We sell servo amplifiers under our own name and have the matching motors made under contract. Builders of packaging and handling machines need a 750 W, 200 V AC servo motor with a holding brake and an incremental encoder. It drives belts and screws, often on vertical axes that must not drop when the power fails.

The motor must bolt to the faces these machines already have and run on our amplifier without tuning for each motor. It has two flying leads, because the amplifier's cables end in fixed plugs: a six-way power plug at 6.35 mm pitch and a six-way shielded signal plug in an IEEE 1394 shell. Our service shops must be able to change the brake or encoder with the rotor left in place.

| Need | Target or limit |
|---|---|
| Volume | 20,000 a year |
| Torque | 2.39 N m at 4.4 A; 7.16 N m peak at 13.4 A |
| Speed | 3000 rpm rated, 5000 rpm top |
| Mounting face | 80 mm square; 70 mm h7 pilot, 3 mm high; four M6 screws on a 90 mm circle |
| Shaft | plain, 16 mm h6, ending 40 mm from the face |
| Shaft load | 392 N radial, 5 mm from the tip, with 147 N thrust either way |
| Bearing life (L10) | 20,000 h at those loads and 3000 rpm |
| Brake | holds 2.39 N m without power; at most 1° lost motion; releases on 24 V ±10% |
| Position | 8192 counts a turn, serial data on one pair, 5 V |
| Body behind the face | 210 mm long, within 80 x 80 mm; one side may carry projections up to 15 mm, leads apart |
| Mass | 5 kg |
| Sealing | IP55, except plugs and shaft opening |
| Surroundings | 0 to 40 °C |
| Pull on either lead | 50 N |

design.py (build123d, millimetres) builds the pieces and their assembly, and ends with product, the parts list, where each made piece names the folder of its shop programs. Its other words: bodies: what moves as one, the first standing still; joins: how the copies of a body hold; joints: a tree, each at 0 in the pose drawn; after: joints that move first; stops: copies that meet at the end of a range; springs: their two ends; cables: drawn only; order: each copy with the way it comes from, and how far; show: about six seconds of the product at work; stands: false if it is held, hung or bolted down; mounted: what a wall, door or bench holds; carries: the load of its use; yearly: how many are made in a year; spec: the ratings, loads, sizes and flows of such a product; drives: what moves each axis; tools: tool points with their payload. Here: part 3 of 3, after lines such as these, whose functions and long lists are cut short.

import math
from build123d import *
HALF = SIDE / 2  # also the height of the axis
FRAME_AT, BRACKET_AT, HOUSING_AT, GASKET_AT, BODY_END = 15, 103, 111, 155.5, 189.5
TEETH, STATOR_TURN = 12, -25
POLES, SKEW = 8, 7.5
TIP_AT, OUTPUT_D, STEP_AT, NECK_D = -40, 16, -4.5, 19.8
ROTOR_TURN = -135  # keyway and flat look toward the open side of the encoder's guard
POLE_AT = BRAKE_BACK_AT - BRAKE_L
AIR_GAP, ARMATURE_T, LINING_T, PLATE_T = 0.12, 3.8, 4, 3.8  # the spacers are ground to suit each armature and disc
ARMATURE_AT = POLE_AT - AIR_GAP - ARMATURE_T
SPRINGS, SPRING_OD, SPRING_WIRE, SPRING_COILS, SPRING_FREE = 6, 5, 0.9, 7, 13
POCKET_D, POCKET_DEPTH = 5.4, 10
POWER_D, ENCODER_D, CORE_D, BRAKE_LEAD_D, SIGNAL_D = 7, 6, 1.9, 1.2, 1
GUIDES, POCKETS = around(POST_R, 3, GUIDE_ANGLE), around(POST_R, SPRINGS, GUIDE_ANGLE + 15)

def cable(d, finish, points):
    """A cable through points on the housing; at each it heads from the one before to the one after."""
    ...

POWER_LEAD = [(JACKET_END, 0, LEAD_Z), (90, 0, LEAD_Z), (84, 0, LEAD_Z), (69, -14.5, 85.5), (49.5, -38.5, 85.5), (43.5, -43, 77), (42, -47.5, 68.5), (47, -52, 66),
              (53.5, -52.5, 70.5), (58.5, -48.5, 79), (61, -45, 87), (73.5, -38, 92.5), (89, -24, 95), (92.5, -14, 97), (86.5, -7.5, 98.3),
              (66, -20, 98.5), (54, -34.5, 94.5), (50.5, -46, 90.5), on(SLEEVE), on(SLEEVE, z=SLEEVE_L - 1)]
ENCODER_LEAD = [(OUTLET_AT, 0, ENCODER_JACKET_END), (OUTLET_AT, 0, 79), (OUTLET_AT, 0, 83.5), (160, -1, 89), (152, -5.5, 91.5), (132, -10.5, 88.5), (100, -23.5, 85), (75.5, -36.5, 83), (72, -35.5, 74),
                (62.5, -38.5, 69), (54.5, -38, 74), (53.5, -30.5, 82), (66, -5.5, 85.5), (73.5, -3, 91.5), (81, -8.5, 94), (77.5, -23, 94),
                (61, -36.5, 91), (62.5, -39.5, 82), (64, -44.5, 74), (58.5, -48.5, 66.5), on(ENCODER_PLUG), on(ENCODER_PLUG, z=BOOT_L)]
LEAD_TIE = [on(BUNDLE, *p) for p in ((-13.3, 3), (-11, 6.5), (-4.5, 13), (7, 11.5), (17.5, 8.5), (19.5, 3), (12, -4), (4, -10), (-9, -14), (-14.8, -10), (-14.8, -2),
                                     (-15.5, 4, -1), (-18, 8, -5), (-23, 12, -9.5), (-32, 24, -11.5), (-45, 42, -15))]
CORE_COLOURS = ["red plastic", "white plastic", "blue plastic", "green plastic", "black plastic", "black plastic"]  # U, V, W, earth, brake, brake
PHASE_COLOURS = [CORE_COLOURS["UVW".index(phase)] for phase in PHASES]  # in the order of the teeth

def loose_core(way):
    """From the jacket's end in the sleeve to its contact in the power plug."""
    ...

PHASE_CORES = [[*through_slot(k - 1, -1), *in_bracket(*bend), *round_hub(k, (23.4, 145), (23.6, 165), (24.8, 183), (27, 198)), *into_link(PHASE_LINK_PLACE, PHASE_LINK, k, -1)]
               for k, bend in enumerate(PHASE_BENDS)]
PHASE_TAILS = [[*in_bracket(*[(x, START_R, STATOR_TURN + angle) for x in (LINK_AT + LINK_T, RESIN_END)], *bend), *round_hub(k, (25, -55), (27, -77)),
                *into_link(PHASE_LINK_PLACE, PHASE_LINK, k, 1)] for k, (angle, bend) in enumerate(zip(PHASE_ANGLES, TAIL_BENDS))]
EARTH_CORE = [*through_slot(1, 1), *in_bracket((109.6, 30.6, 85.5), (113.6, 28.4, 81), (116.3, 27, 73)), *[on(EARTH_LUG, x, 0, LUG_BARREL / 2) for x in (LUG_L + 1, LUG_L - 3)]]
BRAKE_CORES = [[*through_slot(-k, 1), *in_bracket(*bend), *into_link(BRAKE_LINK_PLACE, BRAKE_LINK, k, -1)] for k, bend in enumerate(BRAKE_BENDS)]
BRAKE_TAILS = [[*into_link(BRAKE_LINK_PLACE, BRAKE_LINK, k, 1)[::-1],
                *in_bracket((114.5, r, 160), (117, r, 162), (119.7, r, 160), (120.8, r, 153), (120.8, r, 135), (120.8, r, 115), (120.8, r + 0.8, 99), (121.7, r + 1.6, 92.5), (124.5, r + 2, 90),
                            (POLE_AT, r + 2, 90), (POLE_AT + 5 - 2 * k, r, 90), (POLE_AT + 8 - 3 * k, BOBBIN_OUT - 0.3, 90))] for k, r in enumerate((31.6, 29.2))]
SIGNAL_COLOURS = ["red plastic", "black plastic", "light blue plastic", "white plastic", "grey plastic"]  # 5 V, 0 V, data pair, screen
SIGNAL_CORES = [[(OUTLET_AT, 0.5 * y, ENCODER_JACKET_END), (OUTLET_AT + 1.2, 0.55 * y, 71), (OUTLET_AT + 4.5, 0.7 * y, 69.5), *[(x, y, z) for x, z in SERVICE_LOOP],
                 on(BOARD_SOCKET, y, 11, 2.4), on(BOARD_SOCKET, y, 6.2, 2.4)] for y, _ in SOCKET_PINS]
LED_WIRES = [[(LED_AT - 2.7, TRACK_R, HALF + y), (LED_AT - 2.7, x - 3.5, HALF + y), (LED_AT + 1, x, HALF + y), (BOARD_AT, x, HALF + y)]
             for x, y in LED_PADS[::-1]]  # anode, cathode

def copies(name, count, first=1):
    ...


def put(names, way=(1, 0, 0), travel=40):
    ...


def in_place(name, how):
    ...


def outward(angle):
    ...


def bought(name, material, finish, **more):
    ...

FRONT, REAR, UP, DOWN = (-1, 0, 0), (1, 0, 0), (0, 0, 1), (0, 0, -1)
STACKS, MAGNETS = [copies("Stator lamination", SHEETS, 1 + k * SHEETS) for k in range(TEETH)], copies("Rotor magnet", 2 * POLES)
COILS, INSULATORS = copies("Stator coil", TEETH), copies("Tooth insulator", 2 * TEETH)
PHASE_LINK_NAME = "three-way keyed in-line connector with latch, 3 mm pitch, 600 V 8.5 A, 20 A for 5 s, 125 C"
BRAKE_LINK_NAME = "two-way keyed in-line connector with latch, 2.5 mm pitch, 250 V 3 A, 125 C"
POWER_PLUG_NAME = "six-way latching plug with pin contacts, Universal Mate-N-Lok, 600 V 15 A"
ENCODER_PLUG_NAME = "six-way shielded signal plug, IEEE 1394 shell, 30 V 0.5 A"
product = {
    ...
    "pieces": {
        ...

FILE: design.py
        "Board plug": bought("five-way crimp plug JST PH, 2 A, 105 C", "PA6", "white plastic", grams=0.3),
        "Power plug": bought(POWER_PLUG_NAME, "PA6", "#f1ecdc plastic", grams=5),
        "Power contact": bought(POWER_PLUG_NAME, "brass", "tin", grams=0.4),
        "Encoder plug": bought(ENCODER_PLUG_NAME, "PBT", "#8e9090 plastic", grams=6),
        "Encoder plug shell": bought(ENCODER_PLUG_NAME, "steel", "nickel", grams=2),
        "Phase socket": bought(PHASE_LINK_NAME, "PA6-GF30 V0", "black plastic", grams=1.2),
        "Phase plug": bought(PHASE_LINK_NAME, "PA6-GF30 V0", "black plastic", grams=1),
        "Brake socket": bought(BRAKE_LINK_NAME, "PA6-GF30 V0", "white plastic", grams=0.5),
        "Brake plug": bought(BRAKE_LINK_NAME, "PA6-GF30 V0", "white plastic", grams=0.4),
        "Cap sleeve": bought("compression limiter for M3, 4.5 x 3.2 x 6, brass", "brass", "brass", grams=0.4),
        "Power lead stop": bought("crimp ferrule for 7 mm cable, 5 long, hexagon crimp", "brass", "tin", grams=0.8),
        "Encoder lead stop": bought("flanged crimp ferrule for 6 mm cable, 5 long", "brass", "tin", grams=0.6),
        "Lead sleeve": bought("heat-shrink sleeve 9.5 / 4.8, 17 long", "rubber", "#2b2b30 rubber", grams=0.3),
    },
    "bodies": {
        "housing": ["Front flange-1"],
        # The friction disc turns with the rotor, but floats along its square hub
        "rotor": ["Shaft-1", *copies("Balance ring", 2), *copies("Rotor core", 2), *MAGNETS, *copies("Magnet band", 2), "Front bearing inner-1", "Rear bearing inner-1",
                  "Bearing circlip-1", "Bearing shim-1", "Hub key-1", "Brake hub-1", "Hub circlip-1", "Friction disc-1", "Encoder hub-1", "Set screw-1", "Code disc-1"],
        "armature": ["Armature-1"],
    },
    "joins": [
        *[[a, b, "glue"] for stack in STACKS for a, b in zip(stack, stack[1:])],  # bonding varnish
        # The frame's shrink fit carries the torque; it grips the ring of twelve teeth as a whole, and no single one all round
        *[[COILS[k % TEETH], insulator, "tie"] for k, insulator in enumerate(INSULATORS)],
        *[[coil, "Connection board-1", "solder"] for coil in COILS],
        *[["Potting-1", name, "glue"] for name in ("Stator frame-1", "Connection board-1", *[stack[k] for stack in STACKS for k in (0, -1)], *COILS)],
        *[[name, "Shaft-1", "press"] for name in (*copies("Balance ring", 2), *copies("Rotor core", 2), "Front bearing inner-1", "Rear bearing inner-1", "Brake hub-1")],
        *[[magnet, f"Rotor core-{k // POLES + 1}", "glue"] for k, magnet in enumerate(MAGNETS)],
        *[[f"Magnet band-{k // POLES + 1}", magnet, "glue"] for k, magnet in enumerate(MAGNETS)],
        ["Brake coil-1", "Brake bobbin-1", "tie"], ["Brake bobbin-1", "Brake body-1", "glue"],
        ["Code disc-1", "Encoder hub-1", "glue"], ["Encoder LED-1", "Encoder holder-1", "glue"],
        ["Encoder mask-1", "Detector-1", "glue"], ["Detector-1", "Encoder board-1", "solder"],
        ["Encoder controller-1", "Encoder board-1", "solder"], ["Line driver-1", "Encoder board-1", "solder"],
        ["Board socket-1", "Encoder board-1", "solder"],
        ["Board plug-1", "Board socket-1", "press"],  # a mated connector with a friction lock, pulled by hand
        ["Power bush-1", "Power cap-1", "snap"], *[[sleeve, "Power cap-1", "press"] for sleeve in copies("Cap sleeve", 2)],
        *[["Cap potting-1", name, "glue"] for name in ("Power cap-1", "Cap gasket-1", "Power lead stop-1")],
        ["Dust seal-1", "Brake housing-1", "press"],
        ["Phase socket-1", "Rear bracket-1", "glue"], ["Brake socket-1", "Rear bracket-1", "glue"],  # a dab of silicone keeps them from shaking
        ["Rating label-1", "Stator frame-1", "glue"], ["Encoder label-1", "Encoder cover-1", "glue"],
    ],
    "joints": [
        {"name": "shaft", "type": "hinge", "on": "housing", "moves": "rotor", "at": [0, 0, HALF], "axis": list(FRONT), "after": {"brake": AIR_GAP}},
        {"name": "brake", "type": "slide", "on": "housing", "moves": "armature", "at": [ARMATURE_AT, 0, HALF], "axis": list(REAR), "range": [0, AIR_GAP]},
    ],
    "stops": [{"joint": "brake", "at": 0, "between": ["Armature-1", "Friction disc-1"]},
              {"joint": "brake", "at": AIR_GAP, "between": ["Armature-1", "Brake body-1"]}],
    "springs": [{"copy": f"Brake spring-{k + 1}", "from": ["housing", [POLE_AT + POCKET_DEPTH, y, HALF + z]], "to": ["armature", [POLE_AT - AIR_GAP, y, HALF + z]]}
                for k, (y, z) in enumerate(POCKETS)],
    # 156 turns a phase give 0.59 N m/A with the magnets at 100 C: 2.6 N m at 4.4 A and, with the teeth saturating, 7.3 N m at 13.4 A. 5000 rpm at most.
    # Six springs, 240 N in all at a radius of 24.3, make the brake hold 4.1 N m, and 2.45 still at a friction of 0.21.
    # Its coil frees the shaft; at 120 C and 21.6 V it pulls in across 0.26, so the lining may wear by 0.14.
    "drives": [{"joint": "shaft", "by": ["Stator coil-1", "Rotor magnet-1"], "rated": 2.39, "peak": 7.16, "speed": 30000, "brake": True}],
    "tools": [{"on": "Shaft-1", "at": [TIP_AT + 5, 0, HALF], "payload_kg": 40}],  # no payload hangs here: it is the allowed radial load, 392 N
    "carries": [{"on": ["Shaft-1"], "newtons": 392}, {"on": ["Shaft-1"], "newtons": 147, "way": list(REAR)}],
    # Rails, all from outside the motor; the amplifier holds the fuses and the stop circuit:
    #   U, V, W: servo amplifier, 200 V, 4.4 A, 13.4 A peak; power plug 1 to 3, red, white and blue cores, phase socket and plug, connection board, coils
    #   earth: power plug 4, green and yellow core, lug on the rear bracket
    #   brake: 24 V, 0.32 A through a relay of the stop circuit; power plug 5 and 6, black cores, brake socket and plug, coil. Without it the brake holds
    #   encoder: amplifier, 5 V, 0.1 A, and one RS-485 pair; encoder plug, screened lead, board plug, line driver and controller; two wires on to the LED.
    #     At the final test the encoder's controller stores the angle between its disc and the magnets
    "cables": [
        cable(POWER_D, "#2b2b30 rubber", POWER_LEAD),
        cable(ENCODER_D, "#2b2b30 rubber", ENCODER_LEAD),
        cable(2, "black plastic", LEAD_TIE),  # a twist tie that carries no current
        # The cores run unbroken through the jackets, from the outer plugs to the sockets and the earth lug inside
        *[cable(CORE_D, colour, loose_core(way)) for way, colour in enumerate(CORE_COLOURS)],
        *[cable(CORE_D, colour, points) for colour, points in zip(PHASE_COLOURS + CORE_COLOURS[3:], [*PHASE_CORES, EARTH_CORE, *BRAKE_CORES])],
        *[cable(CORE_D, colour, points) for colour, points in zip(PHASE_COLOURS, PHASE_TAILS)],
        *[cable(BRAKE_LEAD_D, CORE_COLOURS[4], points) for points in BRAKE_TAILS],
        *[cable(SIGNAL_D, colour, points) for colour, points in zip(SIGNAL_COLOURS, SIGNAL_CORES)],
        *[cable(SIGNAL_D, colour, points) for colour, points in zip(SIGNAL_COLOURS, LED_WIRES)],
    ],
    "order": [
        *[{"group": f"tooth {k + 1}", "steps": [
            {"put": [stack[0]]}, *[put(sheet, REAR, 5) for sheet in stack[1:]], put(copies("Slot liner", 2, 2 * k + 1), REAR, 70),
            put(INSULATORS[k], FRONT, 10), put(INSULATORS[TEETH + k], REAR, 10), in_place(COILS[k], "wound")]} for k, stack in enumerate(STACKS)],

        # The wound teeth are set round a mandrel; the hot frame goes over them and shrinks their joints shut
        {"group": "stator", "steps": [
            {"put": ["@tooth 1"]}, *[put(f"@tooth {k + 1}", REAR, 90) for k in range(1, TEETH)],
            put("Connection board-1", REAR, 10), put("Stator frame-1", FRONT, 90), in_place("Potting-1", "poured"), put("Rating label-1", UP, 10)]},
        {"group": "rotor", "steps": [
            {"put": ["Shaft-1"]}, *[put(name, REAR, 150) for name in ("Balance ring-1", "Rotor core-1", "Rotor core-2", "Balance ring-2")],
            *[put(magnet, outward(SKEW * (k // POLES) + 360 * k / POLES), 10) for k, magnet in enumerate(MAGNETS)],
            in_place("Magnet band-1", "wound"), in_place("Magnet band-2", "wound"),
            put(["Front bearing inner-1", "Front bearing outer-1"], FRONT, 65), put("Bearing shim-1", FRONT, 50), put("Bearing circlip-1", FRONT, 50),
            put(["Rear bearing inner-1", "Rear bearing outer-1"], REAR, 70)]},
        {"group": "bracket", "steps": [
            {"put": ["Rear bracket-1"]}, put("Frame O-ring-1", FRONT, 10), put("Joint O-ring-2", REAR, 15), put("Wave washer-1", FRONT, 25)]},
        {"group": "brake housing", "steps": [{"put": ["Brake housing-1"]}, put("Dust seal-1", FRONT, 50)]},
        {"group": "brake coil", "steps": [{"put": ["Brake bobbin-1"]}, in_place("Brake coil-1", "wound")]},
        # A square mandrel centres the disc while the guide screws are tightened
        {"group": "brake", "steps": [
            {"put": ["Brake body-1"]}, put(["@brake coil"], FRONT, 20), put(copies("Brake spring", SPRINGS), FRONT, 15), put("Armature-1", FRONT, 10),
            put(copies("Guide spacer", 3), FRONT, 15), put("Friction disc-1", FRONT, 10), put("Fixed plate-1", FRONT, 10), put(copies("Guide screw", 3), FRONT, 20),
            put("@brake housing", REAR, 50), put(copies("Brake screw", 3), REAR, 15)]},
        {"group": "holder", "steps": [{"put": ["Encoder holder-1"]}, put("Encoder LED-1", FRONT, 12)]},
        # With the hub screwed to a spindle, the disc is centred by its tracks to 0.005 under a microscope, and then the glue is cured
        {"group": "disc", "steps": [{"put": ["Encoder hub-1"]}, put("Code disc-1", REAR, 10)]},
        {"group": "board", "steps": [{"put": ["Encoder board-1"]}, put("Detector-1", FRONT, 10), put("Encoder mask-1", FRONT, 10),             *[put(name, REAR, 10) for name in ("Encoder controller-1", "Line driver-1", "Board socket-1")]]},
        {"group": "cap", "steps": [
            {"put": ["Power cap-1"]}, put(copies("Cap sleeve", 2), UP, 10), put("Power bush-1", FRONT, 10), put("Power lead stop-1", DOWN, 12),
            put("Cap gasket-1", DOWN, 10), in_place("Cap potting-1", "poured")]},
        {"group": "cover", "steps": [
            {"put": ["Encoder cover-1"]}, put("Encoder lead stop-1", UP, 10), put("Outlet seal-1", UP, 10), put("Encoder outlet-1", UP, 10),
            put(copies("Outlet screw", 2, 3), UP, 15), put("Encoder label-1", outward(180), 10)]},
        {"put": ["Front flange-1"]}, put("Joint O-ring-1", REAR, 10), put(["@rotor"], REAR, 70),
        put("Bearing retainer-1", REAR, 160), put(copies("Retainer screw", 3), FRONT, 50),
        put(["@stator"], REAR, 160), put(["@bracket"], REAR, 80), put(copies("Tie screw", 4), REAR, 120),  # the stator's tails and plug pass their window
        # The lead's cores go down the slot and out of their window to the open rear; there their contacts are snapped into the sockets
        put(["@cap"], UP, 15), put("Earth lug-1", REAR, 15), put("Earth washer-1", REAR, 15), put("Earth screw-1", REAR, 15),
        put(["Phase socket-1", "Phase plug-1"], REAR, 15),
        put("Hub key-1", outward(90 + ROTOR_TURN), 45), put("Brake hub-1", REAR, 55), put("Hub circlip-1", REAR, 45),  # the hub is pressed on with the shaft's tip on an anvil
        # The brake is plugged in and released by 24 V, so that its disc floats onto the hub as the housing closes
        put(["Brake socket-1", "Brake plug-1"], REAR, 15), put(["@brake"], REAR, 65), put(copies("Housing screw", 3), REAR, 65), put(copies("Outlet screw", 2), UP, 20),
        put(["@holder"], REAR, 20), put(["@disc"], REAR, 20), put(["@board"], REAR, 15), put(copies("Board screw", 3), REAR, 25),
        # The hub is slid back to a feeler gauge under the mask and locked. Then, with the shaft turning, a jig shifts the board
        # until all tracks read in full and A and B are in quadrature, and the board's screws are tightened and sealed
        put("Set screw-1", outward(90 + ROTOR_TURN), 40), put("Cover gasket-1", REAR, 30),
        put("Board plug-1", UP, 25), put(["@cover"], REAR, 35), put(copies("Cover screw", 4), REAR, 40),
        # The sleeve is threaded on and shrunk, the contacts are crimped and the encoder plug is soldered to its lead
        put("Lead sleeve-1", outward(180), 20), put(["Power plug-1", *copies("Power contact", 6)], outward(180), 30),
        put(["Encoder plug-1", "Encoder plug shell-1"], outward(180), 30),
    ],
    "show": [
        {"move": {"brake": AIR_GAP}, "seconds": 0.4},
        {"move": {"shaft": 90}, "seconds": 0.7},
        {"move": {"shaft": 180}, "seconds": 0.7},
        {"move": {"shaft": 1440}, "seconds": 2.2, "steady": True},
        {"move": {"shaft": 720}, "seconds": 1.6},
        {"move": {"brake": 0}, "seconds": 0.4},
    ],
    "stands": False,
    "mounted": ["Front flange-1"],  # at work it is bolted to the machine by four M6
    "spec": {
        "size": [BODY_END - TIP_AT, None, None], "grams": 4300, "volts": 200, "watts": 750, "ip": 55,
        "mates": [["Front flange-1", "PCD 90"]],
        "loads": [{"joint": "shaft", "newton_metres": 7.16}],
    },
}
